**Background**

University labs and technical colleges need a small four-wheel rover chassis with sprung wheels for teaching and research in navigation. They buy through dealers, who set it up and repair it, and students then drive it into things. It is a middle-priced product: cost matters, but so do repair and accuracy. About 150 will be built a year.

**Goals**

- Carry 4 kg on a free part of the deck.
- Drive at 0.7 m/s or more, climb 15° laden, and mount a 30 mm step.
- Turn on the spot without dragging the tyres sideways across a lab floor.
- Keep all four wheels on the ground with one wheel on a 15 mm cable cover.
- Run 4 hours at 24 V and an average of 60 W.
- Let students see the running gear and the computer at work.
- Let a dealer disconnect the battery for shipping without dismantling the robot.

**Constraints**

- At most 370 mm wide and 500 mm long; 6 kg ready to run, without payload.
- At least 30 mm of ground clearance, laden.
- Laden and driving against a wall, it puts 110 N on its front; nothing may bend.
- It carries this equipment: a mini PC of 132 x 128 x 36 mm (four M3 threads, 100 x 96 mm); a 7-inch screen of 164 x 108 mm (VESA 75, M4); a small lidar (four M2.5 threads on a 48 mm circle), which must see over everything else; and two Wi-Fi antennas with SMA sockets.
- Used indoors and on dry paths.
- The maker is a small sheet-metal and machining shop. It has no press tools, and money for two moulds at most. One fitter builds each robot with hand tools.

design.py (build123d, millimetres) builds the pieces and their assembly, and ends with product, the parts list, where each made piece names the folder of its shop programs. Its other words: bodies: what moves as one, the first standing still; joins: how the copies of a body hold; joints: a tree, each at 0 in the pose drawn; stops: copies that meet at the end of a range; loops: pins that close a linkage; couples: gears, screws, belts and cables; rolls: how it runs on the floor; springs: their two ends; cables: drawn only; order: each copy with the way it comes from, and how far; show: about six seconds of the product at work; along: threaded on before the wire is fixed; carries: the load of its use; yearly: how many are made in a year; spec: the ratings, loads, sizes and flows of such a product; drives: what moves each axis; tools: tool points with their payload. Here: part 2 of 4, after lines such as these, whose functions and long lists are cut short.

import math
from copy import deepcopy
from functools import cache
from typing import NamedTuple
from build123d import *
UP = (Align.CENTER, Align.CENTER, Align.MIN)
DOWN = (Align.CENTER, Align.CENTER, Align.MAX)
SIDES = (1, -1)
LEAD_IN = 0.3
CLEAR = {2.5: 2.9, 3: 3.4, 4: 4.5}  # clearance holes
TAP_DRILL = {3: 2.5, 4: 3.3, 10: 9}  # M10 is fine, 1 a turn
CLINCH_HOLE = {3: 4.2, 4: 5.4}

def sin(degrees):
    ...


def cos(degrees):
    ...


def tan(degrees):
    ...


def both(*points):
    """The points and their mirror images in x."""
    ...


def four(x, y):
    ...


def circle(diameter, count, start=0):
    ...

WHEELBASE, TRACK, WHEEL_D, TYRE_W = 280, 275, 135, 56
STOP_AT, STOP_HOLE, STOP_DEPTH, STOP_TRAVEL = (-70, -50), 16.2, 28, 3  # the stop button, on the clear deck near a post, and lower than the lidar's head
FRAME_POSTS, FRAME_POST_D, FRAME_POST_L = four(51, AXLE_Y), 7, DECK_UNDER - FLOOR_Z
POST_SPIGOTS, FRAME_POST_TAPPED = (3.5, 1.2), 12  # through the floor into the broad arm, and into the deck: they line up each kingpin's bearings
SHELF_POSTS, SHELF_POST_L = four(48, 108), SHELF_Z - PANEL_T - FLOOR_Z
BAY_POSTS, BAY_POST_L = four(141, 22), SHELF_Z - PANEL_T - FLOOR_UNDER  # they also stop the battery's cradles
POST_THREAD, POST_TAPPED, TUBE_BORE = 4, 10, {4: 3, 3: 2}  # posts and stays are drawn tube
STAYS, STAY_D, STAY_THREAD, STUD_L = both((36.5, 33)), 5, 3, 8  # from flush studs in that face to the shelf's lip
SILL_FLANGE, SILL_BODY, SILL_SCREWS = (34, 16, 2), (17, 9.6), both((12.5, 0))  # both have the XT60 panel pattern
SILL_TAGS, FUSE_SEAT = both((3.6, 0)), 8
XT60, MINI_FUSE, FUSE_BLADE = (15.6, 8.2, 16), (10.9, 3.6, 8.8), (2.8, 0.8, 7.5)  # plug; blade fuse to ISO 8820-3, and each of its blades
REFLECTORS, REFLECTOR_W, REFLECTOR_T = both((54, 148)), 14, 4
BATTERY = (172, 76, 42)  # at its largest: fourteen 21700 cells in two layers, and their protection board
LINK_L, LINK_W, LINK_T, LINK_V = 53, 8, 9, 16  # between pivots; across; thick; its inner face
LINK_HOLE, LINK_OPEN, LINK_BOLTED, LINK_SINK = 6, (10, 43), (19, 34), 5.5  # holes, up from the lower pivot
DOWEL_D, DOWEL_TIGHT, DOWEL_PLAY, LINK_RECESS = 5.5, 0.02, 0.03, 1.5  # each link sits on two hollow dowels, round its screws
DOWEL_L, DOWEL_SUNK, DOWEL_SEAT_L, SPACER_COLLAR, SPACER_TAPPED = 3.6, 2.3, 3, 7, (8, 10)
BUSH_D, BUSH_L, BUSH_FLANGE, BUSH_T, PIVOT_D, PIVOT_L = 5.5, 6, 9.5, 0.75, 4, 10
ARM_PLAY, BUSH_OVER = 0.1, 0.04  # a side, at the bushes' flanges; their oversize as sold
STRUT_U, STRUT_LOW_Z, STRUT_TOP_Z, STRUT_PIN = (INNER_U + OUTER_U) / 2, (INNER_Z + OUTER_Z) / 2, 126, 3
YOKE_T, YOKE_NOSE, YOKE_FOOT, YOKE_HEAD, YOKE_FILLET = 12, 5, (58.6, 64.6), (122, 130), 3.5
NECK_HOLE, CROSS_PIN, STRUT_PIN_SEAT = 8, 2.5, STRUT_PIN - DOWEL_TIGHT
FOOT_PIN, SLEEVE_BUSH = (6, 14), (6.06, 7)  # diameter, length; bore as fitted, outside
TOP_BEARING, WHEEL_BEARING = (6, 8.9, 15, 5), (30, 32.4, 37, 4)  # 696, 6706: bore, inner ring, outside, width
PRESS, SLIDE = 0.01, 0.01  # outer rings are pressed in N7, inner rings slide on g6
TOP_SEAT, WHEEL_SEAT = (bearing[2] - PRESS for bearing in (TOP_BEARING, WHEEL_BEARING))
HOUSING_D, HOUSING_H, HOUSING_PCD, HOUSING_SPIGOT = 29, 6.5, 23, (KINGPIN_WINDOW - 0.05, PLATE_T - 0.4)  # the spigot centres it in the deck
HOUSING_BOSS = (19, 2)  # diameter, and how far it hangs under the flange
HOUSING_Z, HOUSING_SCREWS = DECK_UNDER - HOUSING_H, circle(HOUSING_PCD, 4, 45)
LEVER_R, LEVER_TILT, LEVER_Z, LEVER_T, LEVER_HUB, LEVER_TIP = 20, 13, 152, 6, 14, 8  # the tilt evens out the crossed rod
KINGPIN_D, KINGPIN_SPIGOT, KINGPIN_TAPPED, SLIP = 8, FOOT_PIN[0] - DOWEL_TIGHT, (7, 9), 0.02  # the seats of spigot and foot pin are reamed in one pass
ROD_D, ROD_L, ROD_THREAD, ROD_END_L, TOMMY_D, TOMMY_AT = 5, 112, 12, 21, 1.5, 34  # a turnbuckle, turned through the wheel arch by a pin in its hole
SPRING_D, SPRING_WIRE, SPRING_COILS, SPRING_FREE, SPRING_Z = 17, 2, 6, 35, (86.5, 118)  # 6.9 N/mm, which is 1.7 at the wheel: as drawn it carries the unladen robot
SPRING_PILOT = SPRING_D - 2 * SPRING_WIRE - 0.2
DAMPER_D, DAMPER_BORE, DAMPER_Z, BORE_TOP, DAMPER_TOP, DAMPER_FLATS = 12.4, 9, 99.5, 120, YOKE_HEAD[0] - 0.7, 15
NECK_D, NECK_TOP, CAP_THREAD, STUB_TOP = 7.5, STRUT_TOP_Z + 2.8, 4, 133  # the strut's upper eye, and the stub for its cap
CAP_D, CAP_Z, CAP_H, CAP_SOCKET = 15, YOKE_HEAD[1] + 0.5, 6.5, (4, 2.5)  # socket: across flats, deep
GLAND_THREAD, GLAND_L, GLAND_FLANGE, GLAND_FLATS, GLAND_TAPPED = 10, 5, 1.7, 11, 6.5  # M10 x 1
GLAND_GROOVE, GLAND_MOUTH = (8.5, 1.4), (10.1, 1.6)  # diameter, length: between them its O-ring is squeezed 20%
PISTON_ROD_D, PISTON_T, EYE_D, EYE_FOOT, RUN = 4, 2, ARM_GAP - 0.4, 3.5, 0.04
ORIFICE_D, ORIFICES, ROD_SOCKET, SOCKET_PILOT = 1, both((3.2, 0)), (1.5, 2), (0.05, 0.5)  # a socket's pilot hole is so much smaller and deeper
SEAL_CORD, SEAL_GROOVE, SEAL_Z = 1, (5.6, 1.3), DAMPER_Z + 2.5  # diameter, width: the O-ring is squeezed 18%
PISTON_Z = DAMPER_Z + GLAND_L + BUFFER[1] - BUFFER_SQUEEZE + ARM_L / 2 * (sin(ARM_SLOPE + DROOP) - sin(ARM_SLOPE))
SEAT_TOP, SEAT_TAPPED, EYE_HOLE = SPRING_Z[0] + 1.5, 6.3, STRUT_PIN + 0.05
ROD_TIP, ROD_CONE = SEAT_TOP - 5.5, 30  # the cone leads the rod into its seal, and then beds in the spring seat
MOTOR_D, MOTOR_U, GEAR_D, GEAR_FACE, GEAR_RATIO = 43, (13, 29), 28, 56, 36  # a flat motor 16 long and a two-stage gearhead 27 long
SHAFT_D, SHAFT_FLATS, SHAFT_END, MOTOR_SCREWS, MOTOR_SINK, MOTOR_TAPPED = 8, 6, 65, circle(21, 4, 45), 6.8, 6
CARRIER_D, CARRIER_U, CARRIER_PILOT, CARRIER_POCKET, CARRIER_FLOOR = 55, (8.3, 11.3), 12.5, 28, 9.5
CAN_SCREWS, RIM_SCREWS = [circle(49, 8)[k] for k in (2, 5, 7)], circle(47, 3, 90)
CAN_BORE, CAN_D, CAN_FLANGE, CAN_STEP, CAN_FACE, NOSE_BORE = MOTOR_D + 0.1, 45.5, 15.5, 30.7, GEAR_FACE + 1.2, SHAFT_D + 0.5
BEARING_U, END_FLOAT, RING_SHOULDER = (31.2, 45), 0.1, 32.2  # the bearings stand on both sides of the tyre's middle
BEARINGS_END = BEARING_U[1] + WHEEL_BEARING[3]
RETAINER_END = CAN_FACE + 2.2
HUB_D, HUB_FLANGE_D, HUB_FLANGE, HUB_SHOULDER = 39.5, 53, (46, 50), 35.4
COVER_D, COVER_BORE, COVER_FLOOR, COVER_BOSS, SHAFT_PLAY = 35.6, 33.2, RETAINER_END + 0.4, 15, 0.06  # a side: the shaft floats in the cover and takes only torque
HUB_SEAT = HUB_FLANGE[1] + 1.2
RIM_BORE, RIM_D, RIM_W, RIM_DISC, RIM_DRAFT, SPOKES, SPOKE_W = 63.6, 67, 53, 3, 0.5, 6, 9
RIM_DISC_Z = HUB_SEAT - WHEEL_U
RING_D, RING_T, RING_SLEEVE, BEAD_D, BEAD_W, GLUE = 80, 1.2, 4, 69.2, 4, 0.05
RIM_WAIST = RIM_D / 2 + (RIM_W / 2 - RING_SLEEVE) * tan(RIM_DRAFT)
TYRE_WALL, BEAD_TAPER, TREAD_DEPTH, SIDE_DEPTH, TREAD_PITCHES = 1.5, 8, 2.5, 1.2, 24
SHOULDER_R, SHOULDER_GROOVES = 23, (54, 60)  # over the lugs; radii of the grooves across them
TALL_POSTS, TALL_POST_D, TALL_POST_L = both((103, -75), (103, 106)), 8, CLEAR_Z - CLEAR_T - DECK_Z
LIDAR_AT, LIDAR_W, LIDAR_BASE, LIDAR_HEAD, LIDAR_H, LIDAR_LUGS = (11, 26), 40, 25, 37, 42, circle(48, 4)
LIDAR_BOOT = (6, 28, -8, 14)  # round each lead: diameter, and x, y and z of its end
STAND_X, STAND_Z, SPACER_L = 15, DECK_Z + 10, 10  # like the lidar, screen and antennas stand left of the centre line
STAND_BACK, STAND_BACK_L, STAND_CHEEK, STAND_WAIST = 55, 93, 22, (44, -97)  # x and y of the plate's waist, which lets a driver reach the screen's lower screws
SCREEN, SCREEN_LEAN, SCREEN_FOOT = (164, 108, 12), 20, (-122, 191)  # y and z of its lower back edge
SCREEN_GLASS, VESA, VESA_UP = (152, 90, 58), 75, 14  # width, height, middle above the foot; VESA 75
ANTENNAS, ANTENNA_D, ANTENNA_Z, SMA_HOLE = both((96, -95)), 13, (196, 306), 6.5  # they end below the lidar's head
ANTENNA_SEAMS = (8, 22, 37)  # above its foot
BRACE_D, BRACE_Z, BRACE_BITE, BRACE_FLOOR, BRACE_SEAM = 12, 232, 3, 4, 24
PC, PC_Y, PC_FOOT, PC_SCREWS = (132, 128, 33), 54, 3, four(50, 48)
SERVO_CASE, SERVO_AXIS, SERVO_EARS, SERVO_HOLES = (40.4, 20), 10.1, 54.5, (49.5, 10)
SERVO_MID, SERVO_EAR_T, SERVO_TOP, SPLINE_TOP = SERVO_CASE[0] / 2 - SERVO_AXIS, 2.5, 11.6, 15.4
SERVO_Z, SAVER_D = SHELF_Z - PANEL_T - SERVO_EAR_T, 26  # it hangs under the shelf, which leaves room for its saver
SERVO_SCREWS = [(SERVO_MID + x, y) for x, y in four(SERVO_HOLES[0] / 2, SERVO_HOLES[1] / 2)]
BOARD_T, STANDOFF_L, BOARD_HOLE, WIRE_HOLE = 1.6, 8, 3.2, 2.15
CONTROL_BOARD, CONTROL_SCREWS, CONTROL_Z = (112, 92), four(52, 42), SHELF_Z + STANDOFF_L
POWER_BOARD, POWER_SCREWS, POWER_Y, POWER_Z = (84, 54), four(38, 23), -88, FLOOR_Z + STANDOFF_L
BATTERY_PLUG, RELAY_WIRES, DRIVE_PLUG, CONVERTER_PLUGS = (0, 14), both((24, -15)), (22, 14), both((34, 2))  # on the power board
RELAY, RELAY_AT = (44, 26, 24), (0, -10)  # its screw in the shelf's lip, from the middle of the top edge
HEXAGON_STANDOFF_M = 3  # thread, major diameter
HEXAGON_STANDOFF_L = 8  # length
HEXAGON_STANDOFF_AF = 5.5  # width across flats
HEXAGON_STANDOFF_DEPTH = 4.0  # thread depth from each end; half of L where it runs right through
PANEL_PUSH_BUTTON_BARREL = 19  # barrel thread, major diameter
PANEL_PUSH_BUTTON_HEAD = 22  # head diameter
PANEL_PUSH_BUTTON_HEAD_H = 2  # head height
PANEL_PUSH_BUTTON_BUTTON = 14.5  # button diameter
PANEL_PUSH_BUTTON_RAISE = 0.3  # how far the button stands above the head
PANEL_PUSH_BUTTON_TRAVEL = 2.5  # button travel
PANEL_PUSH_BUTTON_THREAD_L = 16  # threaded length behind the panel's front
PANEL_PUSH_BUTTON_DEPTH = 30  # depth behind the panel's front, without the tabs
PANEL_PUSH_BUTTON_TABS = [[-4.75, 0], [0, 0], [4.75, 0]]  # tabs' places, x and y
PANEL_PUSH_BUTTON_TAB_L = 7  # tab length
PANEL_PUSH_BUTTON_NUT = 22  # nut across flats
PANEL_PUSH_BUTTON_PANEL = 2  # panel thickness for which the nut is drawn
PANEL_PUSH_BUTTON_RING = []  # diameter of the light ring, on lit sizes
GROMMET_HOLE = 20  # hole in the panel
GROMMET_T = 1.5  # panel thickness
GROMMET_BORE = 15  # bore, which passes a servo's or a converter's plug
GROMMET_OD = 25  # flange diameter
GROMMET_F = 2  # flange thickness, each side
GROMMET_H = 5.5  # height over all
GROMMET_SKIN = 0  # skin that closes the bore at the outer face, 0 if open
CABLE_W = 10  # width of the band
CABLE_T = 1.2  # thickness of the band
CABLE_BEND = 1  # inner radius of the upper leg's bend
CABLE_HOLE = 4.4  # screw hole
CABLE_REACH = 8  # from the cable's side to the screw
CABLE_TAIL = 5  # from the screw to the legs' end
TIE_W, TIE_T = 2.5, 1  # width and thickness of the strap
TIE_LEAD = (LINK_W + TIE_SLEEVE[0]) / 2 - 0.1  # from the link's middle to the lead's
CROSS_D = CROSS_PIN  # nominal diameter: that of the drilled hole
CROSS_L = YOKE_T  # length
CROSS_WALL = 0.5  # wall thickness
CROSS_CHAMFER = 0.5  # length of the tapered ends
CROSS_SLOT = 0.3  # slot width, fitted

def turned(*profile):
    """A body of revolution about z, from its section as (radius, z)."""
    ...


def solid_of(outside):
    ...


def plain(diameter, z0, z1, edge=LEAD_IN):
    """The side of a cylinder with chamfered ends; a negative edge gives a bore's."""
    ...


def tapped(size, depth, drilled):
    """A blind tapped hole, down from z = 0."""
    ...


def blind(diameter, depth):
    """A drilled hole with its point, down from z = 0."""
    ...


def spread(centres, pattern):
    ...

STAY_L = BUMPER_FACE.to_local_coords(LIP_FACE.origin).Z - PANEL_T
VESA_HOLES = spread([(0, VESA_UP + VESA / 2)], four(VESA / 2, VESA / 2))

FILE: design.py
# ---- Turned pieces: each outline is (radius, z), from the lower end up
def relief(size, z, way):
    """The groove between a shoulder at z and a thread that runs that way from it."""
    width, r = {3: 1.2, 4: 1.2}[size], TAP_DRILL[size] / 2 - 0.15
    return [(r, z), (r, z + way * width), (size / 2, z + way * width)][::way]


CAN_OUTSIDE = [*plain(CARRIER_D, CARRIER_U[1], CAN_FLANGE), *plain(CAN_D, CAN_FLANGE - LEAD_IN, CAN_STEP)[1:], (RING_SHOULDER / 2, CAN_STEP), (RING_SHOULDER / 2, BEARING_U[0]),
               *plain(WHEEL_BEARING[0] - SLIDE, BEARING_U[0] - LEAD_IN, CAN_FACE)[1:]]
CAN_INSIDE = [*plain(CAN_BORE, CARRIER_U[1], MOTOR_U[1] + 2 * LEAD_IN, -LEAD_IN)[:3], *plain(GEAR_D + 0.05, MOTOR_U[1] + LEAD_IN, GEAR_FACE + LEAD_IN, -LEAD_IN)[:3],
              (NOSE_BORE / 2, GEAR_FACE), (NOSE_BORE / 2, CAN_FACE)]
RETAINER_OUTSIDE = [(RING_SHOULDER / 2, BEARINGS_END + END_FLOAT), *plain(RING_SHOULDER, 0, RETAINER_END)[2:]]
RETAINER_INSIDE = [*plain(WHEEL_BEARING[0] + 0.05, BEARINGS_END + END_FLOAT, CAN_FACE + 0.2, -0.2)[:3], (NOSE_BORE / 2, CAN_FACE), (NOSE_BORE / 2, RETAINER_END)]
HUB_OUTSIDE = [*plain(HUB_D, BEARING_U[0], HUB_FLANGE[0] + LEAD_IN)[:3], *plain(HUB_FLANGE_D, *HUB_FLANGE)]
HUB_INSIDE = [*plain(WHEEL_SEAT, BEARING_U[0], BEARING_U[0] + WHEEL_BEARING[3] + LEAD_IN, -LEAD_IN)[:3], (HUB_SHOULDER / 2, BEARING_U[0] + WHEEL_BEARING[3]),
              (HUB_SHOULDER / 2, BEARING_U[1]), *plain(WHEEL_SEAT, BEARING_U[1] - LEAD_IN, HUB_FLANGE[1], -LEAD_IN)[1:]]
COVER_OUTSIDE = [*plain(WHEEL_SEAT - 2 * SLIP, BEARINGS_END + 0.2, HUB_FLANGE[1] + 0.2, 0.2)[:3], (HUB_FLANGE_D / 2, HUB_FLANGE[1]), (HUB_FLANGE_D / 2, HUB_SEAT),
                 *plain(COVER_D, HUB_SEAT - 0.8, COVER_FLOOR + 1.3, 0.8)[1:], (COVER_BOSS / 2 + 1.5, COVER_FLOOR + 1.3), *plain(COVER_BOSS, 0, SHAFT_END + 0.3, 0.8)[2:]]
COVER_INSIDE = plain(COVER_BORE, BEARINGS_END + 0.2, COVER_FLOOR + LEAD_IN, -LEAD_IN)[:3]
SPACER_HALF, DOWEL_FREE, DOWEL_PRESSED = LINK_V + LINK_RECESS, DOWEL_D - DOWEL_PLAY, DOWEL_D + DOWEL_TIGHT
SPACER_OUTSIDE = [*plain(DOWEL_FREE, -SPACER_HALF, -YOKE_T / 2, 0.2)[:3], (DOWEL_PRESSED / 2, -YOKE_T / 2), (DOWEL_PRESSED / 2, YOKE_T / 2),
                  *plain(SPACER_COLLAR, YOKE_T / 2, LINK_V - 0.4), *plain(DOWEL_FREE, LINK_V - 0.6, SPACER_HALF, 0.2)[1:]]
DOWEL_OUTSIDE = [*plain(DOWEL_PRESSED, -DOWEL_SUNK, 0, 0.2)[:3], *plain(DOWEL_FREE, -0.2, DOWEL_L - DOWEL_SUNK, 0.2)[1:]]
RING_OUTSIDE = [*plain(BEAD_D - 2 * GLUE, -RING_SLEEVE, LEAD_IN)[:3], *plain(RING_D, 0, RING_T)]
RING_INSIDE = [*plain(RIM_D + 2 * GLUE, -RING_SLEEVE, LEAD_IN, -LEAD_IN)[:3], (RIM_BORE / 2, 0), (RIM_BORE / 2, RING_T - 0.8), (RIM_BORE / 2 + 0.8, RING_T)]
KINGPIN_TOP = HOUSING_Z + TOP_BEARING[3] - 0.2
KINGPIN_OUTSIDE = [*plain(KINGPIN_SPIGOT - SLIP, YOKE_HEAD[0], YOKE_HEAD[1] + LEAD_IN)[:3], *plain(KINGPIN_D - SLIP, YOKE_HEAD[1], HOUSING_Z),
                   *plain(TOP_BEARING[0] - SLIDE, HOUSING_Z - 0.7, KINGPIN_TOP, 0.7)[1:]]
KINGPIN_PINS = (STRUT_TOP_Z, LEVER_Z + LEVER_T / 2)
HOUSING_TOP = HOUSING_H + HOUSING_SPIGOT[1]
HOUSING_OUTSIDE = [*plain(HOUSING_BOSS[0], 0, HOUSING_BOSS[1] + LEAD_IN)[:3], *plain(HOUSING_D, HOUSING_BOSS[1], HOUSING_H), *plain(HOUSING_SPIGOT[0], HOUSING_H - LEAD_IN, HOUSING_TOP)[1:]]
HOUSING_INSIDE = [*plain(TOP_SEAT, 0, TOP_BEARING[3] + LEAD_IN, -LEAD_IN)[:3], (6.5, TOP_BEARING[3]), (6.5, TOP_BEARING[3] + 0.4), (5.2, TOP_BEARING[3] + 0.4), (5.2, HOUSING_TOP)]
DAMPER_OUTSIDE = [*plain(DAMPER_D, DAMPER_Z, SPRING_Z[1] - 1.5 + 0.2, 0.2)[:3], (SPRING_PILOT / 2, SPRING_Z[1] - 1.3), (SPRING_PILOT / 2, SPRING_Z[1]), *plain(SPRING_D, SPRING_Z[1], DAMPER_TOP),
                  *plain(NECK_D, DAMPER_TOP - LEAD_IN, NECK_TOP)[1:], *relief(CAP_THREAD, NECK_TOP, 1), *plain(CAP_THREAD, 0, STUB_TOP, 0.4)[2:]]
MOUTH_TOP = DAMPER_Z + GLAND_MOUTH[1]
DAMPER_INSIDE = [(GLAND_MOUTH[0] / 2 + 0.2, DAMPER_Z), (GLAND_MOUTH[0] / 2, DAMPER_Z + 0.5), (GLAND_MOUTH[0] / 2, MOUTH_TOP), (DAMPER_BORE / 2, MOUTH_TOP), (DAMPER_BORE / 2, BORE_TOP)]
GLAND_FOOT, GLAND_TOP, GROOVE_TOP = DAMPER_Z - GLAND_FLANGE, DAMPER_Z + GLAND_L, DAMPER_Z + GLAND_GROOVE[1]
GLAND_OUTSIDE = [*plain(DAMPER_D, GLAND_FOOT, DAMPER_Z, 0.2), (GLAND_GROOVE[0] / 2, DAMPER_Z), (GLAND_GROOVE[0] / 2, GROOVE_TOP), (GLAND_THREAD / 2, GROOVE_TOP), *plain(GLAND_THREAD, 0, GLAND_TOP, 0.6)[2:]]
ROD_R = (PISTON_ROD_D - RUN) / 2
CONE_FOOT = SEAT_TOP - (ROD_R - 3 / 2) / tan(ROD_CONE)
PISTON_OUTSIDE = [*plain(3, ROD_TIP, SEAT_TOP)[:2], *relief(3, CONE_FOOT, -1), (3 / 2, CONE_FOOT), (ROD_R, SEAT_TOP), (ROD_R, PISTON_Z), *plain(DAMPER_BORE - 2 * RUN, PISTON_Z, PISTON_Z + PISTON_T)]
SEAT_OUTSIDE = [(EYE_D / 2 - 2, STRUT_LOW_Z - EYE_FOOT), (EYE_D / 2, STRUT_LOW_Z - EYE_FOOT + 2), *plain(EYE_D, 0, SPRING_Z[0])[2:], *plain(SPRING_PILOT, SPRING_Z[0] - LEAD_IN, SEAT_TOP)[1:]]
CAP_GROOVE = (CAP_Z + 2.2, 1, 0.5)  # height, width, depth
CAP_OUTSIDE = [*plain(NECK_D, NECK_TOP, CAP_Z + LEAD_IN)[:3], *plain(CAP_D, CAP_Z, CAP_Z + CAP_H, 0.6)]
ROD_SHOULDER = ROD_L / 2 - ROD_THREAD
ROD_END = [(ROD_D / 2, ROD_SHOULDER - 2), (3 / 2, ROD_SHOULDER), *plain(3, 0, ROD_L / 2)[2:]]  # the thread runs out before a taper, with no relief
FRAME_POST_OUTSIDE = [*plain(DOWEL_FREE, -POST_SPIGOTS[0], LEAD_IN)[:3], (FRAME_POST_D / 2, 0), (FRAME_POST_D / 2, FRAME_POST_L),
                      *plain(DOWEL_FREE, FRAME_POST_L - LEAD_IN, FRAME_POST_L + POST_SPIGOTS[1])[1:]]


def make_motor_can():
    """Holds the gearmotor, and is the axle: the wheel's bearings sit on it round the gearhead."""
    with BuildPart() as can:
        add(turned(*CAN_OUTSIDE, *reversed(CAN_INSIDE)))
        with Locations(*CAN_SCREWS):
            Hole(3 / 2)  # M3
        with Locations(*((x, y, CAN_FACE) for x, y in MOTOR_SCREWS)):
            Hole(CLEAR[3] / 2, CAN_FACE - GEAR_FACE)
    return can.part


def make_bearing_retainer():
    """Keeps the outer bearing, and so the wheel, on the can."""
    with BuildPart() as retainer:
        add(turned(*RETAINER_OUTSIDE, *reversed(RETAINER_INSIDE)))
        with Locations(*((x, y, RETAINER_END) for x, y in MOTOR_SCREWS)):
            CounterSinkHole(CLEAR[3] / 2, MOTOR_SINK / 2, RETAINER_END - CAN_FACE, 90)
    return retainer.part


def make_wheel_hub():
    with BuildPart() as hub:
        add(turned(*HUB_OUTSIDE, *reversed(HUB_INSIDE)))
        with Locations(*RIM_SCREWS):
            Hole(3 / 2)  # M3
    return hub.part


def shaft_hole():
    """Broached for the two flats of the gearhead's shaft."""
    with BuildSketch() as hole:
        Circle(SHAFT_D / 2 + SHAFT_PLAY)
        Rectangle(SHAFT_FLATS + 2 * SHAFT_PLAY, 2 * SHAFT_D, mode=Mode.INTERSECT)
    return hole.sketch


def make_hub_cover():
    """Takes the torque from the shaft to the hub; the rim's screws clamp it."""
    with BuildPart() as cover:
        add(turned(*COVER_OUTSIDE, (0, COVER_OUTSIDE[-1][1]), (0, COVER_FLOOR), *reversed(COVER_INSIDE)))
        extrude(shaft_hole(), COVER_OUTSIDE[-1][1], mode=Mode.SUBTRACT)
        with Locations(*RIM_SCREWS):
            Hole(CLEAR[3] / 2)
    return cover.part


def make_link_spacer():
    """Pressed through the yoke up to its collar, the two from opposite sides; its ends locate both inner links."""
    with BuildPart() as spacer:
        add(solid_of(SPACER_OUTSIDE))
        with Locations(Pos(Z=SPACER_HALF), Rot(X=180) * Pos(Z=SPACER_HALF)):
            add(tapped(3, *SPACER_TAPPED), mode=Mode.SUBTRACT)
    return spacer.part


def make_link_dowel():
    with BuildPart() as dowel_sleeve:
        add(solid_of(DOWEL_OUTSIDE))
        Hole(CLEAR[3] / 2)
    return dowel_sleeve.part


def make_rim_ring():
    return turned(*RING_OUTSIDE, *reversed(RING_INSIDE))


def make_kingpin():
    with BuildPart() as pin:
        add(solid_of(KINGPIN_OUTSIDE))
        with Locations((0, 0, KINGPIN_TOP)):
            add(tapped(3, *KINGPIN_TAPPED), mode=Mode.SUBTRACT)
        with Locations(*((0, 0, z) for z in KINGPIN_PINS)):
            Cylinder(CROSS_PIN / 2, KINGPIN_D, rotation=(90, 0, 0), mode=Mode.SUBTRACT)
    return pin.part


def make_bearing_housing():
    with BuildPart() as housing:
        add(turned(*HOUSING_OUTSIDE, *reversed(HOUSING_INSIDE)))
        with Locations(*HOUSING_SCREWS):
            Hole(3 / 2)  # M3
    return housing.part


def spanner_flats(across, z0, z1):
    """What is milled off both sides."""
    with BuildPart() as cut:
        with Locations(*((0, side * across, z0) for side in SIDES)):
            Box(2 * across, across, z1 - z0, align=UP)
    return cut.part


def make_strut_body():
    """Held by its flats, it is filled upside down with 0.55 ml of silicone oil of 1000 cSt; the air that is left makes room for the rod. Its neck is the strut's upper eye."""
    with BuildPart() as body:
        add(turned(*DAMPER_OUTSIDE, (0, STUB_TOP), (0, BORE_TOP), *reversed(DAMPER_INSIDE)))
        with Locations((0, 0, DAMPER_Z)):
            Cylinder(GLAND_THREAD / 2, GLAND_TAPPED, align=UP, mode=Mode.SUBTRACT)  # M10 x 1
        add(spanner_flats(DAMPER_FLATS, SPRING_Z[1], DAMPER_TOP), mode=Mode.SUBTRACT)
        with Locations((0, 0, STRUT_TOP_Z)):
            Cylinder(EYE_HOLE / 2, NECK_D, rotation=(90, 0, 0), mode=Mode.SUBTRACT)
    return body.part


def make_strut_gland():
    """Screwed in to its flange, it closes the damper on an O-ring, guides the rod and takes the rebound."""
    with BuildPart() as gland:
        add(turned(*GLAND_OUTSIDE, (PISTON_ROD_D / 2, GLAND_TOP), (PISTON_ROD_D / 2, GLAND_FOOT)))
        with Locations((0, 0, SEAL_Z)):
            Cylinder(SEAL_GROOVE[0] / 2, SEAL_GROOVE[1], mode=Mode.SUBTRACT)
        add(spanner_flats(GLAND_FLATS, GLAND_FOOT, DAMPER_Z), mode=Mode.SUBTRACT)
    return gland.part


def socket(across, depth):
    """A broached hexagon and its pilot hole, down from z = 0."""
    with BuildPart() as hollow:
        with BuildSketch():
            RegularPolygon(across / 2, 6, major_radius=False)
        extrude(amount=-depth)
        add(blind(across - SOCKET_PILOT[0], depth + SOCKET_PILOT[1]))
    return hollow.part


def make_piston_rod():
    """The two orifices damp with 130 N s/m, a third of critical at the wheel. A key through the seat's bore holds the rod by its tip while the seat is screwed on."""
    with BuildPart() as rod:
        add(solid_of(PISTON_OUTSIDE))
        with Locations(Location((0, 0, ROD_TIP), (180, 0, 0))):
            add(socket(*ROD_SOCKET), mode=Mode.SUBTRACT)
        with Locations(*((x, y, PISTON_Z + PISTON_T) for x, y in ORIFICES)):
            Hole(ORIFICE_D / 2, PISTON_T)
    return rod.part


def make_spring_seat():
    """Fills the lower arm's fork, which centres it."""
    with BuildPart() as seat:
        add(solid_of(SEAT_OUTSIDE))
        with Locations((0, 0, SEAT_TOP)):
            Hole(TAP_DRILL[3] / 2)
            CounterSinkHole(3 / 2, ROD_R, SEAT_TAPPED, 2 * ROD_CONE)  # M3
        with Locations((0, 0, STRUT_LOW_Z)):
            Cylinder(EYE_HOLE / 2, EYE_D, rotation=(90, 0, 0), mode=Mode.SUBTRACT)
    return seat.part


def make_strut_cap():
    """A nut on the strut's stub, which covers the hole in the yoke."""
    z, width, depth = CAP_GROOVE
    with BuildPart() as cap:
        add(solid_of(CAP_OUTSIDE))
        with BuildSketch(Plane.XY.offset(z)):
            Circle(CAP_D)
            Circle(CAP_D / 2 - depth, mode=Mode.SUBTRACT)
        extrude(amount=width, mode=Mode.SUBTRACT)
        with Locations((0, 0, CAP_Z + CAP_H)):
            add(socket(*CAP_SOCKET), mode=Mode.SUBTRACT)
            Hole(CAP_THREAD / 2)  # M4
    return cap.part


def make_strut_spring():
    return sleeve(SPRING_D - 2 * SPRING_WIRE, SPRING_D, SPRING_Z[1] - SPRING_Z[0])


def make_track_rod():
    """The thread at +z, beside the pin hole, is left-handed."""
    with BuildPart() as rod:
        add(solid_of([*((r, -z) for r, z in reversed(ROD_END)), *ROD_END]))
        with Locations((0, 0, TOMMY_AT)):
            Cylinder(TOMMY_D / 2, ROD_D, rotation=(90, 0, 0), mode=Mode.SUBTRACT)
    return rod.part

def post(outside, size=POST_THREAD, depth=POST_TAPPED):
    with BuildPart() as part:
        add(solid_of(outside))
        Hole(TUBE_BORE[size] / 2)
        with Locations(Pos(Z=outside[-1][1]), Location((0, 0, outside[0][1]), (180, 0, 0))):
            add(tapped(size, depth, depth + 3), mode=Mode.SUBTRACT)
    return part.part


def make_frame_post():
    return post(FRAME_POST_OUTSIDE, depth=FRAME_POST_TAPPED)


def make_shelf_post():
    return post(plain(FRAME_POST_D, 0, SHELF_POST_L))


def make_bay_post():
    return post(plain(FRAME_POST_D, 0, BAY_POST_L))


def make_panel_stay():
    return post(plain(STAY_D, 0, STAY_L), STAY_THREAD)


def make_tall_post():
    return post(plain(TALL_POST_D, 0, TALL_POST_L))


# ---- Wheel
def casing(under, side, foot, taper=2.5):
    """The tyre's round body, so far under the lugs' tips at the crown and at the sidewall; foot is its half below the shoulder, as (radius, z)."""
    r, z, round_off = WHEEL_D / 2 - under, TYRE_W / 2 - side, SHOULDER_R - side
    with BuildPart() as part:
        with BuildSketch(Plane.XZ) as section:
            Polygon(*((a, -b) for a, b in reversed(foot)), (foot[0][0] + taper, -z), (r, -z), (r, z), (foot[0][0] + taper, z), *foot, align=None)
            fillet(section.vertices().group_by(Axis.X)[-1], round_off)
        revolve(axis=Axis.Z)
    return part.part


@cache
def tyre_room():
    """The hollow of the tyre, down to the bore of its beads."""
    return casing(TREAD_DEPTH + TYRE_WALL, SIDE_DEPTH + TYRE_WALL, [(BEAD_D / 2, RIM_W / 2 - BEAD_W)], BEAD_TAPER)


def tread_lugs():
    """One pitch of the tread: two arrowheads on the crown, and a hooked lug over each shoulder."""
    tips = Rot(Z=180) * casing(0, 0, [(RING_D / 2, RIM_W / 2 + 1), (BEAD_D / 2, RIM_W / 2 + 1)])
    with BuildPart() as arrow:
        with BuildSketch(Plane((WHEEL_D / 2 + 1, 0, 0), x_dir=(0, 0, 1), z_dir=(1, 0, 0))):
            Polygon((-7.5, -1), (4.5, -3.6), (3.5, 3.6), (-7.5, 0.5), align=None)
        extrude(amount=-6)
        add(tips, mode=Mode.INTERSECT)
    with BuildPart() as hook:
        with BuildSketch(Plane((65.3, 0, 24.5), x_dir=(-cos(48), 0, sin(48)), z_dir=(sin(48), 0, cos(48)))):
            with BuildLine():
                Polyline((1, -5.8), (12.5, -4.6), (12.5, 4.6), (1, 5.8))
                ThreePointArc((1, 5.8), (-5, 6.8), (-9.5, 10))
                Line((-9.5, 10), (-11.4, 7))
                ThreePointArc((-11.4, 7), (-7.8, -2), (1, -5.8))
            make_face()
            SlotCenterPoint((-5.5, 2), (-2.5, 0.6), 1.4, mode=Mode.SUBTRACT)  # sipe
        extrude(amount=-13)
        add(tips, mode=Mode.INTERSECT)
        for radius in SHOULDER_GROOVES:
            add(sleeve(2 * radius, 2 * radius + 2, TYRE_W), rotation=(0, 0, 180), mode=Mode.SUBTRACT)
    half = Rot(Z=180 / TREAD_PITCHES)
    return [arrow.part, hook.part, *(half * mirror(lug.part, Plane.XY) for lug in (arrow, hook))]


@cache
def tyre_outside():
    lugs = tread_lugs()
    with BuildPart() as tyre:
        add(casing(TREAD_DEPTH, SIDE_DEPTH, [(RING_D / 2, RIM_W / 2), (BEAD_D / 2, RIM_W / 2)]))
        add([Rot(Z=360 * (k + 1 / 3) / TREAD_PITCHES) * deepcopy(block) for k in range(TREAD_PITCHES) for lug in lugs for block in lug.solids()])
    return tyre.part


def make_tyre():
    outside, room = tyre_outside(), tyre_room()
    with BuildPart() as tyre:
        add(outside)
        add(room, mode=Mode.SUBTRACT)
    return tyre.part


def make_tyre_insert():
    return casing(TREAD_DEPTH + TYRE_WALL + 0.1, SIDE_DEPTH + TYRE_WALL + 0.1, [(RIM_WAIST + 0.1, RIM_W / 2 - BEAD_W - 1)], BEAD_TAPER + 1)


def make_rim():
    """Parted in the middle; the bore is drafted both ways from the spokes."""
    z0, z1, half, pilot = RIM_DISC_Z, RIM_DISC_Z + RIM_DISC, RIM_W / 2, COVER_D / 2 + 0.1
    end = RIM_WAIST - half * tan(RIM_DRAFT)
    with BuildPart() as rim:
        add(turned((end, -half), (RIM_WAIST, 0), (end, half), (RIM_BORE / 2, half), (RIM_BORE / 2 - (half - z1) * tan(RIM_DRAFT), z1), (pilot, z1), (pilot, z0),
                   (RIM_BORE / 2 - (half + z0) * tan(RIM_DRAFT), z0), (RIM_BORE / 2, -half)))
        fillet([edge for edge in rim.edges().filter_by(GeomType.CIRCLE) if edge.radius > pilot + 1 and z0 - 0.1 < edge.center().Z < z1 + 0.1], 1)
        with BuildSketch(Plane.XY.offset(z0)) as windows:
            Circle(RIM_BORE / 2 - 2)
            Circle(pilot + 3.5, mode=Mode.SUBTRACT)
            with PolarLocations(RIM_BORE / 2, SPOKES, 30):
                Rectangle(RIM_BORE, SPOKE_W, mode=Mode.SUBTRACT)
            fillet(windows.vertices(), 2)
            with Locations(*RIM_SCREWS):
                Circle(CLEAR[3] / 2)
        extrude(amount=RIM_DISC, mode=Mode.SUBTRACT)
    return rim.part


BRACE_L = ANTENNAS[0][0] - STAND_BACK - ANTENNA_D / 2 + BRACE_BITE


def make_antenna_brace():
    """Steadies an antenna in a saddle, through which its screw is driven; z runs out from the stand's cheek."""
    with BuildPart() as brace:
        Cylinder(BRACE_D / 2, BRACE_L, align=UP)
        with Locations((0, 0, ANTENNAS[0][0] - STAND_BACK)):
            Cylinder(ANTENNA_D / 2 + 0.2, 2 * BRACE_D, rotation=(90, 0, 0), mode=Mode.SUBTRACT)
        with Locations((0, 0, BRACE_L)):
            CounterBoreHole(CLEAR[3] / 2, 6.5 / 2, BRACE_L - BRACE_FLOOR)
        with Locations((0, 0, BRACE_SEAM)):
            add(sleeve(BRACE_D - 1, BRACE_D + 1, 1), mode=Mode.SUBTRACT)
    return brace.part


# ---- Boards
def bare_board(size, screws):
    with BuildPart() as board:
        with BuildSketch():
            Rectangle(*size)
            with Locations(*screws):
                Circle(BOARD_HOLE / 2, mode=Mode.SUBTRACT)
        extrude(amount=BOARD_T)
    return board.part


def make_controller_board():
    return bare_board(CONTROL_BOARD, CONTROL_SCREWS)


def make_power_board():
    with BuildPart() as board:
        add(bare_board(POWER_BOARD, POWER_SCREWS))
        with Locations(*RELAY_WIRES):
            Hole(WIRE_HOLE / 2)
    return board.part


# ---- Standard parts
def sleeve(bore, outside, length):
    with BuildPart() as part:
        Cylinder(outside / 2, length, align=UP)
        Hole(bore / 2)
    return part.part


def keyed(body, across, top, depth):
    """A screw with its hexagon socket."""
    with BuildPart() as screw:
        add(body)
        with BuildSketch(Plane.XY.offset(top)):
            RegularPolygon(across / 2, 6, major_radius=False)
        extrude(amount=-depth, mode=Mode.SUBTRACT)
    return screw.part


@cache
def socket_screw(size, length):
    head = {2.5: 4.5, 3: 5.5, 4: 7}[size]
    return keyed(solid_of([*plain(size, -length, LEAD_IN)[:3], (head / 2, 0), *plain(head, 0, size)[2:]]), {2.5: 2, 3: 2.5, 4: 3}[size], size, size / 2)


@cache
def button_screw(size, length):
    head, high = 1.9 * size, 0.55 * size
    with BuildPart() as body:
        with BuildSketch(Plane.XZ):
            with BuildLine():
                Polyline((0.4 * size, high), (0, high), (0, -length), *plain(size, -length, LEAD_IN)[:3], (head / 2, 0), (head / 2, 0.15 * high))
                RadiusArc((head / 2, 0.15 * high), (0.4 * size, high), -size)
            make_face()
        revolve(axis=Axis.Z)
    return keyed(body.part, {3: 2, 4: 2.5}[size], high, 0.6 * high)


def sunk_screw(length):
    return keyed(solid_of([*plain(3, -length, 0)[:2], (1.5, -1.86), (3.36, 0)]), 2, 0, 1.1)


def shoulder_screw(length):
    return keyed(solid_of([*plain(3, -7, -1.5 + LEAD_IN)[:3], (1.1, -1.5), (1.1, 0), (PIVOT_D / 2, 0), (PIVOT_D / 2, length),
                           (3.5, length), *plain(7, length, length + 3)[2:]]), 2, length + 3, 1.5)


def nut(bore, across, height, collar=0):
    with BuildPart() as part:
        with BuildSketch():
            RegularPolygon(across / 2, 6, major_radius=False)
        extrude(amount=height)
        if collar:
            Cylinder(0.45 * across, height + collar, align=UP)
        Hole(bore / 2)
    return part.part


def clinch_nut(size):
    outside, high = {3: (6.3, 1.5), 4: (7.9, 2)}[size]
    return turned((size / 2, -0.9), (CLINCH_HOLE[size] / 2, -0.9), (CLINCH_HOLE[size] / 2, 0), (outside / 2, 0), (outside / 2, high), (size / 2, high))


def make_panel_stud():
    return solid_of([(STAY_THREAD / 2, 0), *plain(STAY_THREAD, 0, STUD_L)[2:]])


def dowel(diameter, length):
    return solid_of(plain(diameter, 0, length, diameter / 10))


def inner_ring(bearing):
    return sleeve(bearing[0], bearing[1], bearing[3])


def outer_ring(bearing):
    return turned(*plain(bearing[2], 0, bearing[3]), (bearing[1] / 2 + 0.15, bearing[3]), (bearing[1] / 2 + 0.15, 0))


def flanged_bush(bore, outside, length, flange, thick):
    return turned(*plain(outside + BUSH_OVER, thick - length, LEAD_IN)[:3], (flange / 2, 0), (flange / 2, thick), (bore / 2, thick), (bore / 2, thick - length))


def sleeve_bush(length):
    bore, outside = SLEEVE_BUSH
    return turned(*plain(outside + BUSH_OVER, 0, length, 0.15), *reversed(plain(bore, 0, length, -0.15)))


def o_ring(bore, cord):
    with BuildPart() as ring:
        Torus((bore + cord) / 2, cord / 2)
    return ring.part


def make_cable_tie():
    """Through a link's hole, and round its edge and the sleeve on the motor's lead; in the link's frame, with the lead at +x."""
    inner, radius, half = LINK_HOLE / 2 - 0.4, TIE_LEAD - LINK_W / 2, LINK_T / 2
    with BuildPart() as tie:
        with BuildSketch(Plane.XZ.shift_origin((0, 0, half))):
            for t, mode in ((TIE_T, Mode.ADD), (0, Mode.SUBTRACT)):
                side = [(inner - t, half + t), (LINK_W / 2, half + t), (TIE_LEAD, radius + t)]
                Polygon(*((x, -y) for x, y in side), *reversed(side), align=None, mode=mode)
                with Locations((TIE_LEAD, 0)):
                    Circle(radius + t, mode=mode)
        extrude(amount=TIE_W / 2, both=True)
        with Locations((TIE_LEAD - 2, 0, LINK_T + 0.2)):
            Box(4.5, 4.5, 3, align=UP)  # head
    return tie.part


def make_rod_end():
    with BuildPart() as body:
        Cylinder(6, 4.5, rotation=(90, 0, 0))
        fillet(body.edges().filter_by(GeomType.CIRCLE), 0.7)
        with Locations((0, 0, -ROD_END_L)):
            Cylinder(3.25, ROD_END_L - 5, align=UP)
            add(nut(3, 7, 3))
            Cylinder(3 / 2, 10, align=UP, mode=Mode.SUBTRACT)  # M3
        Sphere(4, mode=Mode.SUBTRACT)
    return body.part


def make_rod_end_ball():
    with BuildPart() as ball:
        Sphere(3.97)
        Box(8, 6, 8, mode=Mode.INTERSECT)
        Cylinder(3 / 2, 6, rotation=(90, 0, 0), mode=Mode.SUBTRACT)
    return ball.part


# ---- Bought units
def make_hexagon_standoff_standoff():
    up = (Align.CENTER, Align.CENTER, Align.MIN)
    with BuildPart() as standoff:
        Cylinder(0.59 * HEXAGON_STANDOFF_AF, HEXAGON_STANDOFF_L, align=up)
        chamfer(standoff.edges().filter_by(GeomType.CIRCLE), 0.08 * HEXAGON_STANDOFF_AF)  # turned ends, which cut the hexagon's corners
        with BuildSketch():
            RegularPolygon(HEXAGON_STANDOFF_AF / 2, 6, major_radius=False, rotation=30)
        extrude(amount=HEXAGON_STANDOFF_L, mode=Mode.INTERSECT)
        with Locations((0, 0, 0), (0, 0, HEXAGON_STANDOFF_L - HEXAGON_STANDOFF_DEPTH)):
            Cylinder(HEXAGON_STANDOFF_M / 2, HEXAGON_STANDOFF_DEPTH, align=up, mode=Mode.SUBTRACT)  # threads, at their major diameter
    return standoff.part


def make_panel_push_button_body():
    with BuildPart() as body:
        with Locations((0, 0, PANEL_PUSH_BUTTON_HEAD_H / 2)):
            Cylinder(PANEL_PUSH_BUTTON_HEAD / 2, PANEL_PUSH_BUTTON_HEAD_H)
        chamfer(body.edges().sort_by(Axis.Z)[-1], 0.8)
        with Locations((0, 0, -PANEL_PUSH_BUTTON_THREAD_L / 2)):
            Cylinder(PANEL_PUSH_BUTTON_BARREL / 2, PANEL_PUSH_BUTTON_THREAD_L)
        with Locations((0, 0, -PANEL_PUSH_BUTTON_DEPTH / 2)):
            Cylinder(PANEL_PUSH_BUTTON_BARREL / 2 - 1, PANEL_PUSH_BUTTON_DEPTH)  # plastic switch block
        with Locations(*[(x, y, -PANEL_PUSH_BUTTON_DEPTH - PANEL_PUSH_BUTTON_TAB_L / 2) for x, y in PANEL_PUSH_BUTTON_TABS]):
            Box(0.5, 2.2 if PANEL_PUSH_BUTTON_BARREL < 14 else 2.8, PANEL_PUSH_BUTTON_TAB_L)
        with Locations(*[Location((x, y, -PANEL_PUSH_BUTTON_DEPTH - PANEL_PUSH_BUTTON_TAB_L + 2), (0, 90, 0)) for x, y in PANEL_PUSH_BUTTON_TABS]):
            Cylinder(0.6, 1, mode=Mode.SUBTRACT)
        for ring in PANEL_PUSH_BUTTON_RING:  # light ring round the button
            with Locations((0, 0, PANEL_PUSH_BUTTON_HEAD_H)):
                Cylinder(ring / 2, 0.5, mode=Mode.SUBTRACT)
        with Locations((0, 0, PANEL_PUSH_BUTTON_HEAD_H - 2.6 - PANEL_PUSH_BUTTON_TRAVEL)):
            Cylinder(PANEL_PUSH_BUTTON_BUTTON / 2 + 0.1, 9, align=(Align.CENTER, Align.CENTER, Align.MIN), mode=Mode.SUBTRACT)
    return body.part


def make_panel_push_button_button():
    with BuildPart() as button:
        with Locations((0, 0, PANEL_PUSH_BUTTON_HEAD_H - 2.5)):
            Cylinder(PANEL_PUSH_BUTTON_BUTTON / 2, 2.5 + PANEL_PUSH_BUTTON_RAISE, align=(Align.CENTER, Align.CENTER, Align.MIN))
        fillet(button.edges().sort_by(Axis.Z)[-1], 0.25)
    return button.part


def make_panel_push_button_nut():
    with BuildPart() as nut:
        with BuildSketch(Plane.XY.offset(-PANEL_PUSH_BUTTON_PANEL)):
            RegularPolygon(PANEL_PUSH_BUTTON_NUT / 2, 6, major_radius=False)
            Circle(PANEL_PUSH_BUTTON_BARREL / 2 + 0.04, mode=Mode.SUBTRACT)
        extrude(amount=-3)
    return nut.part


def make_grommet():
    with BuildPart() as grommet:
        with Locations((0, 0, GROMMET_F / 2), (0, 0, -GROMMET_T - GROMMET_F / 2)):
            Cylinder(GROMMET_OD / 2, GROMMET_F)
        fillet(grommet.edges(), 0.4 * GROMMET_F)
        with Locations((0, 0, -GROMMET_T / 2)):
            Cylinder(GROMMET_HOLE / 2, GROMMET_T)  # the groove that the panel sits in
        with Locations((0, 0, GROMMET_F - GROMMET_SKIN)):
            Cylinder(GROMMET_BORE / 2, GROMMET_H - GROMMET_SKIN, align=(Align.CENTER, Align.CENTER, Align.MAX), mode=Mode.SUBTRACT)
        rims = grommet.edges().filter_by(GeomType.CIRCLE).filter_by(lambda e: abs(e.radius - GROMMET_BORE / 2) < 0.01).sort_by(Axis.Z)
        fillet(rims[:1] if GROMMET_SKIN else rims, 0.2 * GROMMET_F)
    return grommet.part


def make_cable_band(diameter):
    screw = diameter / 2 + CABLE_REACH
    end = screw + CABLE_TAIL
    r, b = diameter / 2 + CABLE_T / 2, CABLE_BEND + CABLE_T / 2  # to the middle of the band: the loop, the upper leg's bend
    zl, zu = r + CABLE_T / 2, 1.5 * CABLE_T + 0.2
    fall = math.asin((zl - zu - b) / (r + b))
    xb = (r + b) * math.cos(fall)
    deg = math.degrees(fall)
    with BuildPart() as band:
        with BuildLine(Plane.XZ) as path:
            Line((end, CABLE_T / 2), (0, CABLE_T / 2))
            CenterArc((0, zl), r, -90, -270 - deg)
            CenterArc((xb, zu + b), b, 180 - deg, 90 + deg)
            Line((xb, zu), (end, zu))
        with BuildSketch(Plane(origin=(end, 0, CABLE_T / 2), x_dir=(0, 1, 0), z_dir=(-1, 0, 0))):
            Rectangle(CABLE_W, CABLE_T)
        sweep(path=path.line)
        with Locations((screw, 0)):
            Cylinder(CABLE_HOLE / 2, 10, mode=Mode.SUBTRACT)
        fillet(band.edges().filter_by(Axis.Z).group_by(Axis.X)[-1], 0.4 * CABLE_W)  # the legs' rounded ends
    return band.part


def make_cross_pin():
    with BuildPart() as pin:
        with Locations((0, 0, -CROSS_L / 2)):
            Cylinder(CROSS_D / 2, CROSS_L)
            chamfer(pin.edges().filter_by(GeomType.CIRCLE), CROSS_CHAMFER, 0.5 * CROSS_WALL)
            Cylinder(CROSS_D / 2 - CROSS_WALL, CROSS_L, mode=Mode.SUBTRACT)
        with Locations((0, -CROSS_D / 2, -CROSS_L / 2)):
            Box(CROSS_SLOT, CROSS_D, CROSS_L, mode=Mode.SUBTRACT)
    return pin.part


def make_motor_stator():
    u0, u1 = MOTOR_U
    return turned(*plain(MOTOR_D, u0, u1), (1.55, u1), (1.55, u1 - 1.5), (14.3, u1 - 1.5), (14.3, u0 + 1.5), (1.55, u0 + 1.5), (1.55, u0))


def make_motor_rotor():
    """The encoder's magnet, the magnet rotor and the sun pinion, on one shaft."""
    u0, u1 = MOTOR_U
    return solid_of([(3, u0 - 1.2), (3, u0 - 0.2), (1.5, u0 - 0.2), (1.5, u0 + 1.8), (14, u0 + 1.8), (14, u1 - 1.8), (1.5, u1 - 1.8), (1.5, u1 + 0.5), (2.4, u1 + 0.5), (2.4, u1 + 7)])


def make_motor_encoder():
    with BuildPart() as board:
        with Locations((0, 0, CARRIER_FLOOR + 0.4)):
            Cylinder(11, 0.8, align=UP)
            Box(5, 4, 1.6, align=UP)
            with Locations(*both((8, 0))):
                Cylinder(1.5, MOTOR_U[0] - CARRIER_FLOOR - 0.4, align=UP)
    return board.part


def make_gearhead_case():
    """The ring gear, and the front wall with the output's bearings."""
    wall = GEAR_FACE - 8
    with BuildPart() as case:
        add(turned(*plain(GEAR_D, MOTOR_U[1], GEAR_FACE), (SHAFT_D / 2 + 0.05, GEAR_FACE), (SHAFT_D / 2 + 0.05, wall), (12.4, wall), (12.4, MOTOR_U[1])))
        with Locations(*((x, y, GEAR_FACE) for x, y in MOTOR_SCREWS)):
            Hole(3 / 2, MOTOR_TAPPED)
    return case.part


def make_gearhead_output():
    """Both stages of planets with their carriers, and the flatted shaft."""
    u, wall = MOTOR_U[1] + 7.5, GEAR_FACE - 8.3
    with BuildPart() as output:
        add(solid_of([(12, u), (12, wall), *plain(SHAFT_D, wall - LEAD_IN, SHAFT_END)[1:]]))
        with Locations(*((x, y, u) for x, y in circle(14.4, 3))):
            Cylinder(4.6, 6.5, align=DOWN)
        with Locations(*((side * (SHAFT_FLATS + SHAFT_D) / 2, 0, CAN_FACE) for side in SIDES)):
            Box(SHAFT_D, SHAFT_D, SHAFT_END - CAN_FACE, align=UP, mode=Mode.SUBTRACT)
    return output.part


def make_servo_case():
    with BuildPart() as case:
        with BuildSketch(Plane.XY.offset(-26.7)):
            with Locations((SERVO_MID, 0)):
                RectangleRounded(*SERVO_CASE, 1)
        extrude(amount=36.7)
        with BuildSketch():
            with Locations((SERVO_MID, 0)):
                RectangleRounded(SERVO_EARS, SERVO_CASE[1], 1.6)
            with Locations(*SERVO_SCREWS):
                Circle(2.2, mode=Mode.SUBTRACT)
        extrude(amount=SERVO_EAR_T)
        Cylinder(6.5, SERVO_TOP, align=UP)
        with Locations((0, 0, SERVO_TOP)):
            Hole(3, 6)
    return case.part


def make_servo_output():
    with BuildPart() as output:
        add(solid_of(plain(5.9, 5.7, SPLINE_TOP)))  # 25-tooth spline
        with Locations((0, 0, SPLINE_TOP)):
            Hole(3 / 2, 5)
    return output.part


def make_servo_horn():
    """A servo saver: the C-springs round its hub let the arms give way at 4 N m, and centre them again."""
    top = LEVER_Z + LEVER_T - SERVO_Z
    with BuildPart() as horn:
        with BuildSketch(Plane.XY.offset(top)):
            SlotCenterToCenter(2 * LEVER_R, LEVER_TIP)
        extrude(amount=-4.5)
        with Locations((0, 0, top)):
            Cylinder(SAVER_D / 2, top - SERVO_TOP - 0.4, align=DOWN)
            Hole(3.2 / 2)
        Cylinder(5.9 / 2, SPLINE_TOP, align=UP, mode=Mode.SUBTRACT)
        with Locations(*both((LEVER_R, 0))):
            Hole(3 / 2)
    return horn.part


def make_battery():
    with BuildPart() as pack:
        Box(*BATTERY, align=UP)
        fillet(pack.edges(), 4)
    return pack.part


def sill_unit(height):
    """A moulding with two ears, which drops through the sill, and its two tags; z = 0 is the sill's top."""
    with BuildPart() as body:
        with BuildSketch():
            RectangleRounded(*SILL_FLANGE[:2], 4)
            with Locations(*SILL_SCREWS):
                Circle(3.2 / 2, mode=Mode.SUBTRACT)
        extrude(amount=SILL_FLANGE[2])
        with BuildSketch(Plane.XY.offset(-4)):
            RectangleRounded(*SILL_BODY, 1)
        extrude(amount=height + 4)
        with Locations(*((x, y, -4) for x, y in SILL_TAGS)):
            Cylinder(2, 4, align=DOWN)
    return body.part


def plug_outline():
    """The XT60's two cut corners are its key."""
    with BuildSketch() as outline:
        Rectangle(*XT60[:2])
        chamfer(outline.vertices().group_by(Axis.X)[0], 2.5)
    return outline.sketch


def make_battery_socket():
    with BuildPart() as body:
        add(sill_unit(SILL_FLANGE[2] + XT60[2] / 2))
        with BuildSketch(Plane.XY.offset(SILL_FLANGE[2])):
            add(plug_outline())
        extrude(amount=XT60[2], mode=Mode.SUBTRACT)
    return body.part


def make_battery_plug():
    with BuildPart() as plug:
        extrude(plug_outline(), XT60[2])
        with Locations(*((0, side * XT60[1] / 2, XT60[2] - z) for side in SIDES for z in (2, 4, 6))):
            Box(XT60[0] / 2, 0.8, 1, mode=Mode.SUBTRACT)  # grip
    return plug.part


def make_main_fuse():
    """z = 0 is the shoulder over its blades."""
    with BuildPart() as fuse:
        Box(*MINI_FUSE, align=UP)
        with Locations(*both(((MINI_FUSE[0] - FUSE_BLADE[0]) / 2, 0))):
            Box(*FUSE_BLADE, align=DOWN)
    return fuse.part


def make_fuse_holder():
    with BuildPart() as body:
        add(sill_unit(FUSE_SEAT))
        with Locations((0, 0, FUSE_SEAT)):
            add(make_main_fuse(), mode=Mode.SUBTRACT)
    return body.part


def make_main_relay():
    """Hangs by its tab; z = 0 is the tab's back."""
    with BuildPart() as relay:
        with Locations((0, -RELAY[1] / 2 - 8)):
            Box(*RELAY, align=UP)
        fillet(relay.edges(), 2)
        with Locations((0, -3)):
            Box(14, 16, 2, align=UP)
        Hole(CLEAR[4] / 2)
    return relay.part


def make_charge_socket():
    """For a 5.5 x 2.5 barrel plug."""
    return turned((0, -14), (6, -14), (6, 0), *plain(13.8, 0, 2)[1:], (3.15, 2), (3.15, -8), (1.22, -8), (1.22, 1), (0, 1))


def make_socket_cap():
    with BuildPart() as cap:
        add(solid_of([(8.5, 0), (8.5, 4.5), (7.5, 6)]))
        with Locations((0, -10, 4)):
            Box(5, 6, 2, align=UP)  # pull tab
        with Locations((0, 10, 0)):
            Box(4, 6, 5.5, align=UP)  # strap
        Cylinder(13.5 / 2, 2, align=UP, mode=Mode.SUBTRACT)  # stretches over the socket's rim
    return cap.part


def make_data_socket():
    """GX12 socket, with its plug screwed on."""
    return solid_of([(4, -12), (4, -8), (6, -8), (6, 0), (7.5, 0), (7.5, 1.5), (6, 1.5), (6, 3), *plain(14, 3, 13), (4.5, 13), (4.5, 16)])


def make_stop_button_body():
    """Its collar stands on the clear deck, at z = 0."""
    floor = -STOP_TRAVEL - 1
    return turned((0, -STOP_DEPTH), (7, -STOP_DEPTH), (7, -12), (8, -12), (8, 0), (10, 0), (10, 8), (5.1, 8), (5.1, floor), (0, floor))


def make_stop_button():
    """The red head and its stem."""
    return solid_of([(5, 0), (5, 12), *plain(29, 12, 23, 2)])


def make_reflector():
    with BuildPart() as lens:
        Box(REFLECTOR_W, REFLECTOR_W, REFLECTOR_T, align=UP)
        fillet(lens.edges().filter_by(Axis.Z), 1)
        chamfer(lens.edges().group_by(Axis.Z)[-1], 0.6)
    return lens.part


def make_screen_case():
    width, height, thick = SCREEN
    with BuildPart() as case:
        with BuildSketch():
            with Locations((0, height / 2)):
                RectangleRounded(width, height, 3)
        extrude(amount=thick - 2.5)
        chamfer(case.edges().group_by(Axis.Z)[0], 2)
        with BuildSketch(Plane.XY.offset(thick - 2.5)):
            with Locations((0, height / 2)):
                RectangleRounded(width - 2, height - 2, 2)
        extrude(amount=2.5)
        with Locations((0, SCREEN_GLASS[2], thick)):
            Box(*SCREEN_GLASS[:2], 1, align=DOWN, mode=Mode.SUBTRACT)
        with Locations(*VESA_HOLES):
            Cylinder(4 / 2, 6, align=UP, mode=Mode.SUBTRACT)
        with Locations(*spread([(0, height / 2)], four(width / 2 - 8, height / 2 - 8))):
            Cylinder(2.2, 1.5, align=UP, mode=Mode.SUBTRACT)  # screw wells
    return case.part


def make_screen_glass():
    with BuildPart() as glass:
        with Locations((0, SCREEN_GLASS[2], SCREEN[2])):
            Box(*SCREEN_GLASS[:2], 1, align=DOWN)
    return glass.part


def make_antenna():
    r, length = ANTENNA_D / 2, ANTENNA_Z[1] - ANTENNA_Z[0]
    seams = [corner for z in ANTENNA_SEAMS for corner in ((r, z), (r - 0.5, z), (r - 0.5, z + 1), (r, z + 1))]
    return turned((3.175, 0), (r - 1, 0), (r, 1), *seams, (r, 48), (5.6, 90), (3.5, length - 1), (2.8, length), (0, length), (0, 5), (3.175, 5))


def make_antenna_socket():
    """SMA bulkhead socket, 1/4-36; z = 0 is the plate's underside."""
    return solid_of([(2.5, -8), (2.5, -2), (4.6, -2), (4.6, 0), (3.175, 0), (3.175, ANTENNA_Z[0] + 4.5 - STAND_Z)])


def make_lidar_base():
    with BuildPart() as base:
        with BuildSketch():
            RectangleRounded(LIDAR_W + 4, LIDAR_W + 4, 6)
        extrude(amount=2.5)
        with BuildSketch():
            RectangleRounded(LIDAR_W + 1, LIDAR_W + 1, 4)
        extrude(amount=LIDAR_BASE, taper=2)
        with Locations(*LIDAR_LUGS):
            Cylinder(4, 9, align=UP)
            Cylinder(2.5 / 2, 6, align=UP, mode=Mode.SUBTRACT)
        with Locations((0, LIDAR_W / 2 - 3)):
            Cylinder(5, LIDAR_BASE, align=UP)  # over the motor's lead
        with Locations((0, *LIDAR_BOOT[2:])):
            Cylinder(LIDAR_BOOT[0] / 2, 2 * LIDAR_BOOT[1], rotation=(0, 90, 0))
    return base.part


def make_lidar_head():
    r = LIDAR_HEAD / 2
    return solid_of([(r, LIDAR_BASE), (r, LIDAR_H - 1), (r - 1, LIDAR_H), (r - 2.5, LIDAR_H), (r - 8, LIDAR_H - 2), (3, LIDAR_H - 2), (3, LIDAR_H - 1.5)])


PC_REAR = Plane((0, PC[1] / 2, PC_FOOT + PC[2] / 2 - 1), x_dir=(-1, 0, 0), z_dir=(0, 1, 0))
USB_PORTS, LAN_PORTS, HDMI_PORTS, DC_PORT = [(x, y) for x in (-12.5, 21.5, 36) for y in (-4, 4)], [(3, -0.5), (51.5, -0.5)], [(-43.5, -4.5), (-27.5, -4.5)], (-55.5, -4)
USB_SHELL, LAN_SHELL, HDMI_SHELL, PC_JACKS = (13.5, 6.1), (15.9, 13.5), (15, 5.5), [(-40, 5), (-28, 5)]
PC_RESET, PC_LUG = (12.9, -5), (12, 14, 5)


def make_pc_case():
    with BuildPart() as case:
        with Locations((0, 0, PC_FOOT)):
            Box(*PC, align=UP)
        chamfer(case.edges(), 1)
        with BuildSketch():
            RectangleRounded(PC[0] + 12, PC[1] + 4, 3)
        extrude(amount=PC_FOOT + 1)
        with Locations((0, PC[1] / 2 + 2)):
            Box(*PC_LUG, align=UP)
        with Locations((0, PC[1] / 2 + 5.5, PC_LUG[2])):
            Hole(1.6, PC_LUG[2])  # for a cable tie
        with BuildSketch(PC_REAR):
            Rectangle(PC[0] - 10, 20)
        extrude(amount=-5, mode=Mode.SUBTRACT)
        with BuildSketch(PC_REAR):
            with Locations(*spread([(0, 1)], four(PC[0] / 2 - 5, 12.5))):
                Circle(1.8)  # the rear plate's screws
        extrude(amount=-1, mode=Mode.SUBTRACT)
        with BuildSketch(Plane.XY.offset(PC_FOOT + PC[2])):
            Rectangle(PC[0] - 4, PC[1] - 4)
            Rectangle(PC[0] - 5, PC[1] - 5, mode=Mode.SUBTRACT)  # the lid's seam
            with Locations(*four(PC[0] / 2 - 7, PC[1] / 2 - 7)):
                Circle(2)  # its screws
        extrude(amount=-0.6, mode=Mode.SUBTRACT)
        with Locations(*((x, y, PC_FOOT + PC[2] / 2) for x, y in both((PC[0] / 2, 0)))):
            with GridLocations(0, 6, 1, 16):
                Box(3, 2.5, 18, mode=Mode.SUBTRACT)  # vents
        for side in SIDES:
            with BuildSketch(Plane((side * PC[0] / 2, 0, PC_FOOT + PC[2] / 2), x_dir=(0, side, 0), z_dir=(side, 0, 0))):
                RectangleRounded(PC[1] - 24, PC[2] - 10, 2)  # the sunk field round them
                with Locations(*four(PC[1] / 2 - 6, PC[2] / 2 - 5)):
                    Circle(1.8)  # the side plates' screws
            extrude(amount=-0.6, mode=Mode.SUBTRACT)
        with Locations(*PC_SCREWS):
            Cylinder(3 / 2, 6, align=UP, mode=Mode.SUBTRACT)
    return case.part


def make_pc_panel():
    """The black plate round the sockets."""
    with BuildPart() as panel:
        with BuildSketch(PC_REAR.offset(-4.5)):
            Rectangle(PC[0] - 10, 20)
            add(port_shells(0), mode=Mode.SUBTRACT)
            with Locations(*PC_JACKS):
                Circle(1.8, mode=Mode.SUBTRACT)
            with Locations(PC_RESET):
                Circle(1.2, mode=Mode.SUBTRACT)
        extrude(amount=3.5)
    return panel.part


def port_shells(wall):
    """USB-A, RJ45, HDMI and 5.5 barrel sockets, less a wall."""
    with BuildSketch() as shells:
        for places, width, height in ((USB_PORTS, *USB_SHELL), (LAN_PORTS, *LAN_SHELL), (HDMI_PORTS, *HDMI_SHELL)):
            with Locations(*places):
                Rectangle(width - 2 * wall, height - 2 * wall)
        with Locations(DC_PORT):
            Circle(3.4 - wall)
    return shells.sketch


def make_pc_sockets():
    with BuildPart() as sockets:
        with BuildSketch(PC_REAR.offset(-5)):
            Rectangle(PC[0] - 10, 20)
        extrude(amount=0.5)
        with BuildSketch(PC_REAR.offset(-4.5)):
            add(port_shells(0))
            add(port_shells(0.5), mode=Mode.SUBTRACT)
        extrude(amount=4)
    return sockets.part


def socket_liner(width, height):
    """The black plastic in a socket's shell."""
    with BuildPart() as liner:
        Box(width - 1, height - 1, 3, align=UP)
        with Locations((0, 0, 1)):
            Box(width - 4, height - 3, 2, align=UP, mode=Mode.SUBTRACT)
    return liner.part


def make_usb_tongue():
    with BuildPart() as tongue:
        Box(11, 1.8, 3.5, align=UP)
    return tongue.part
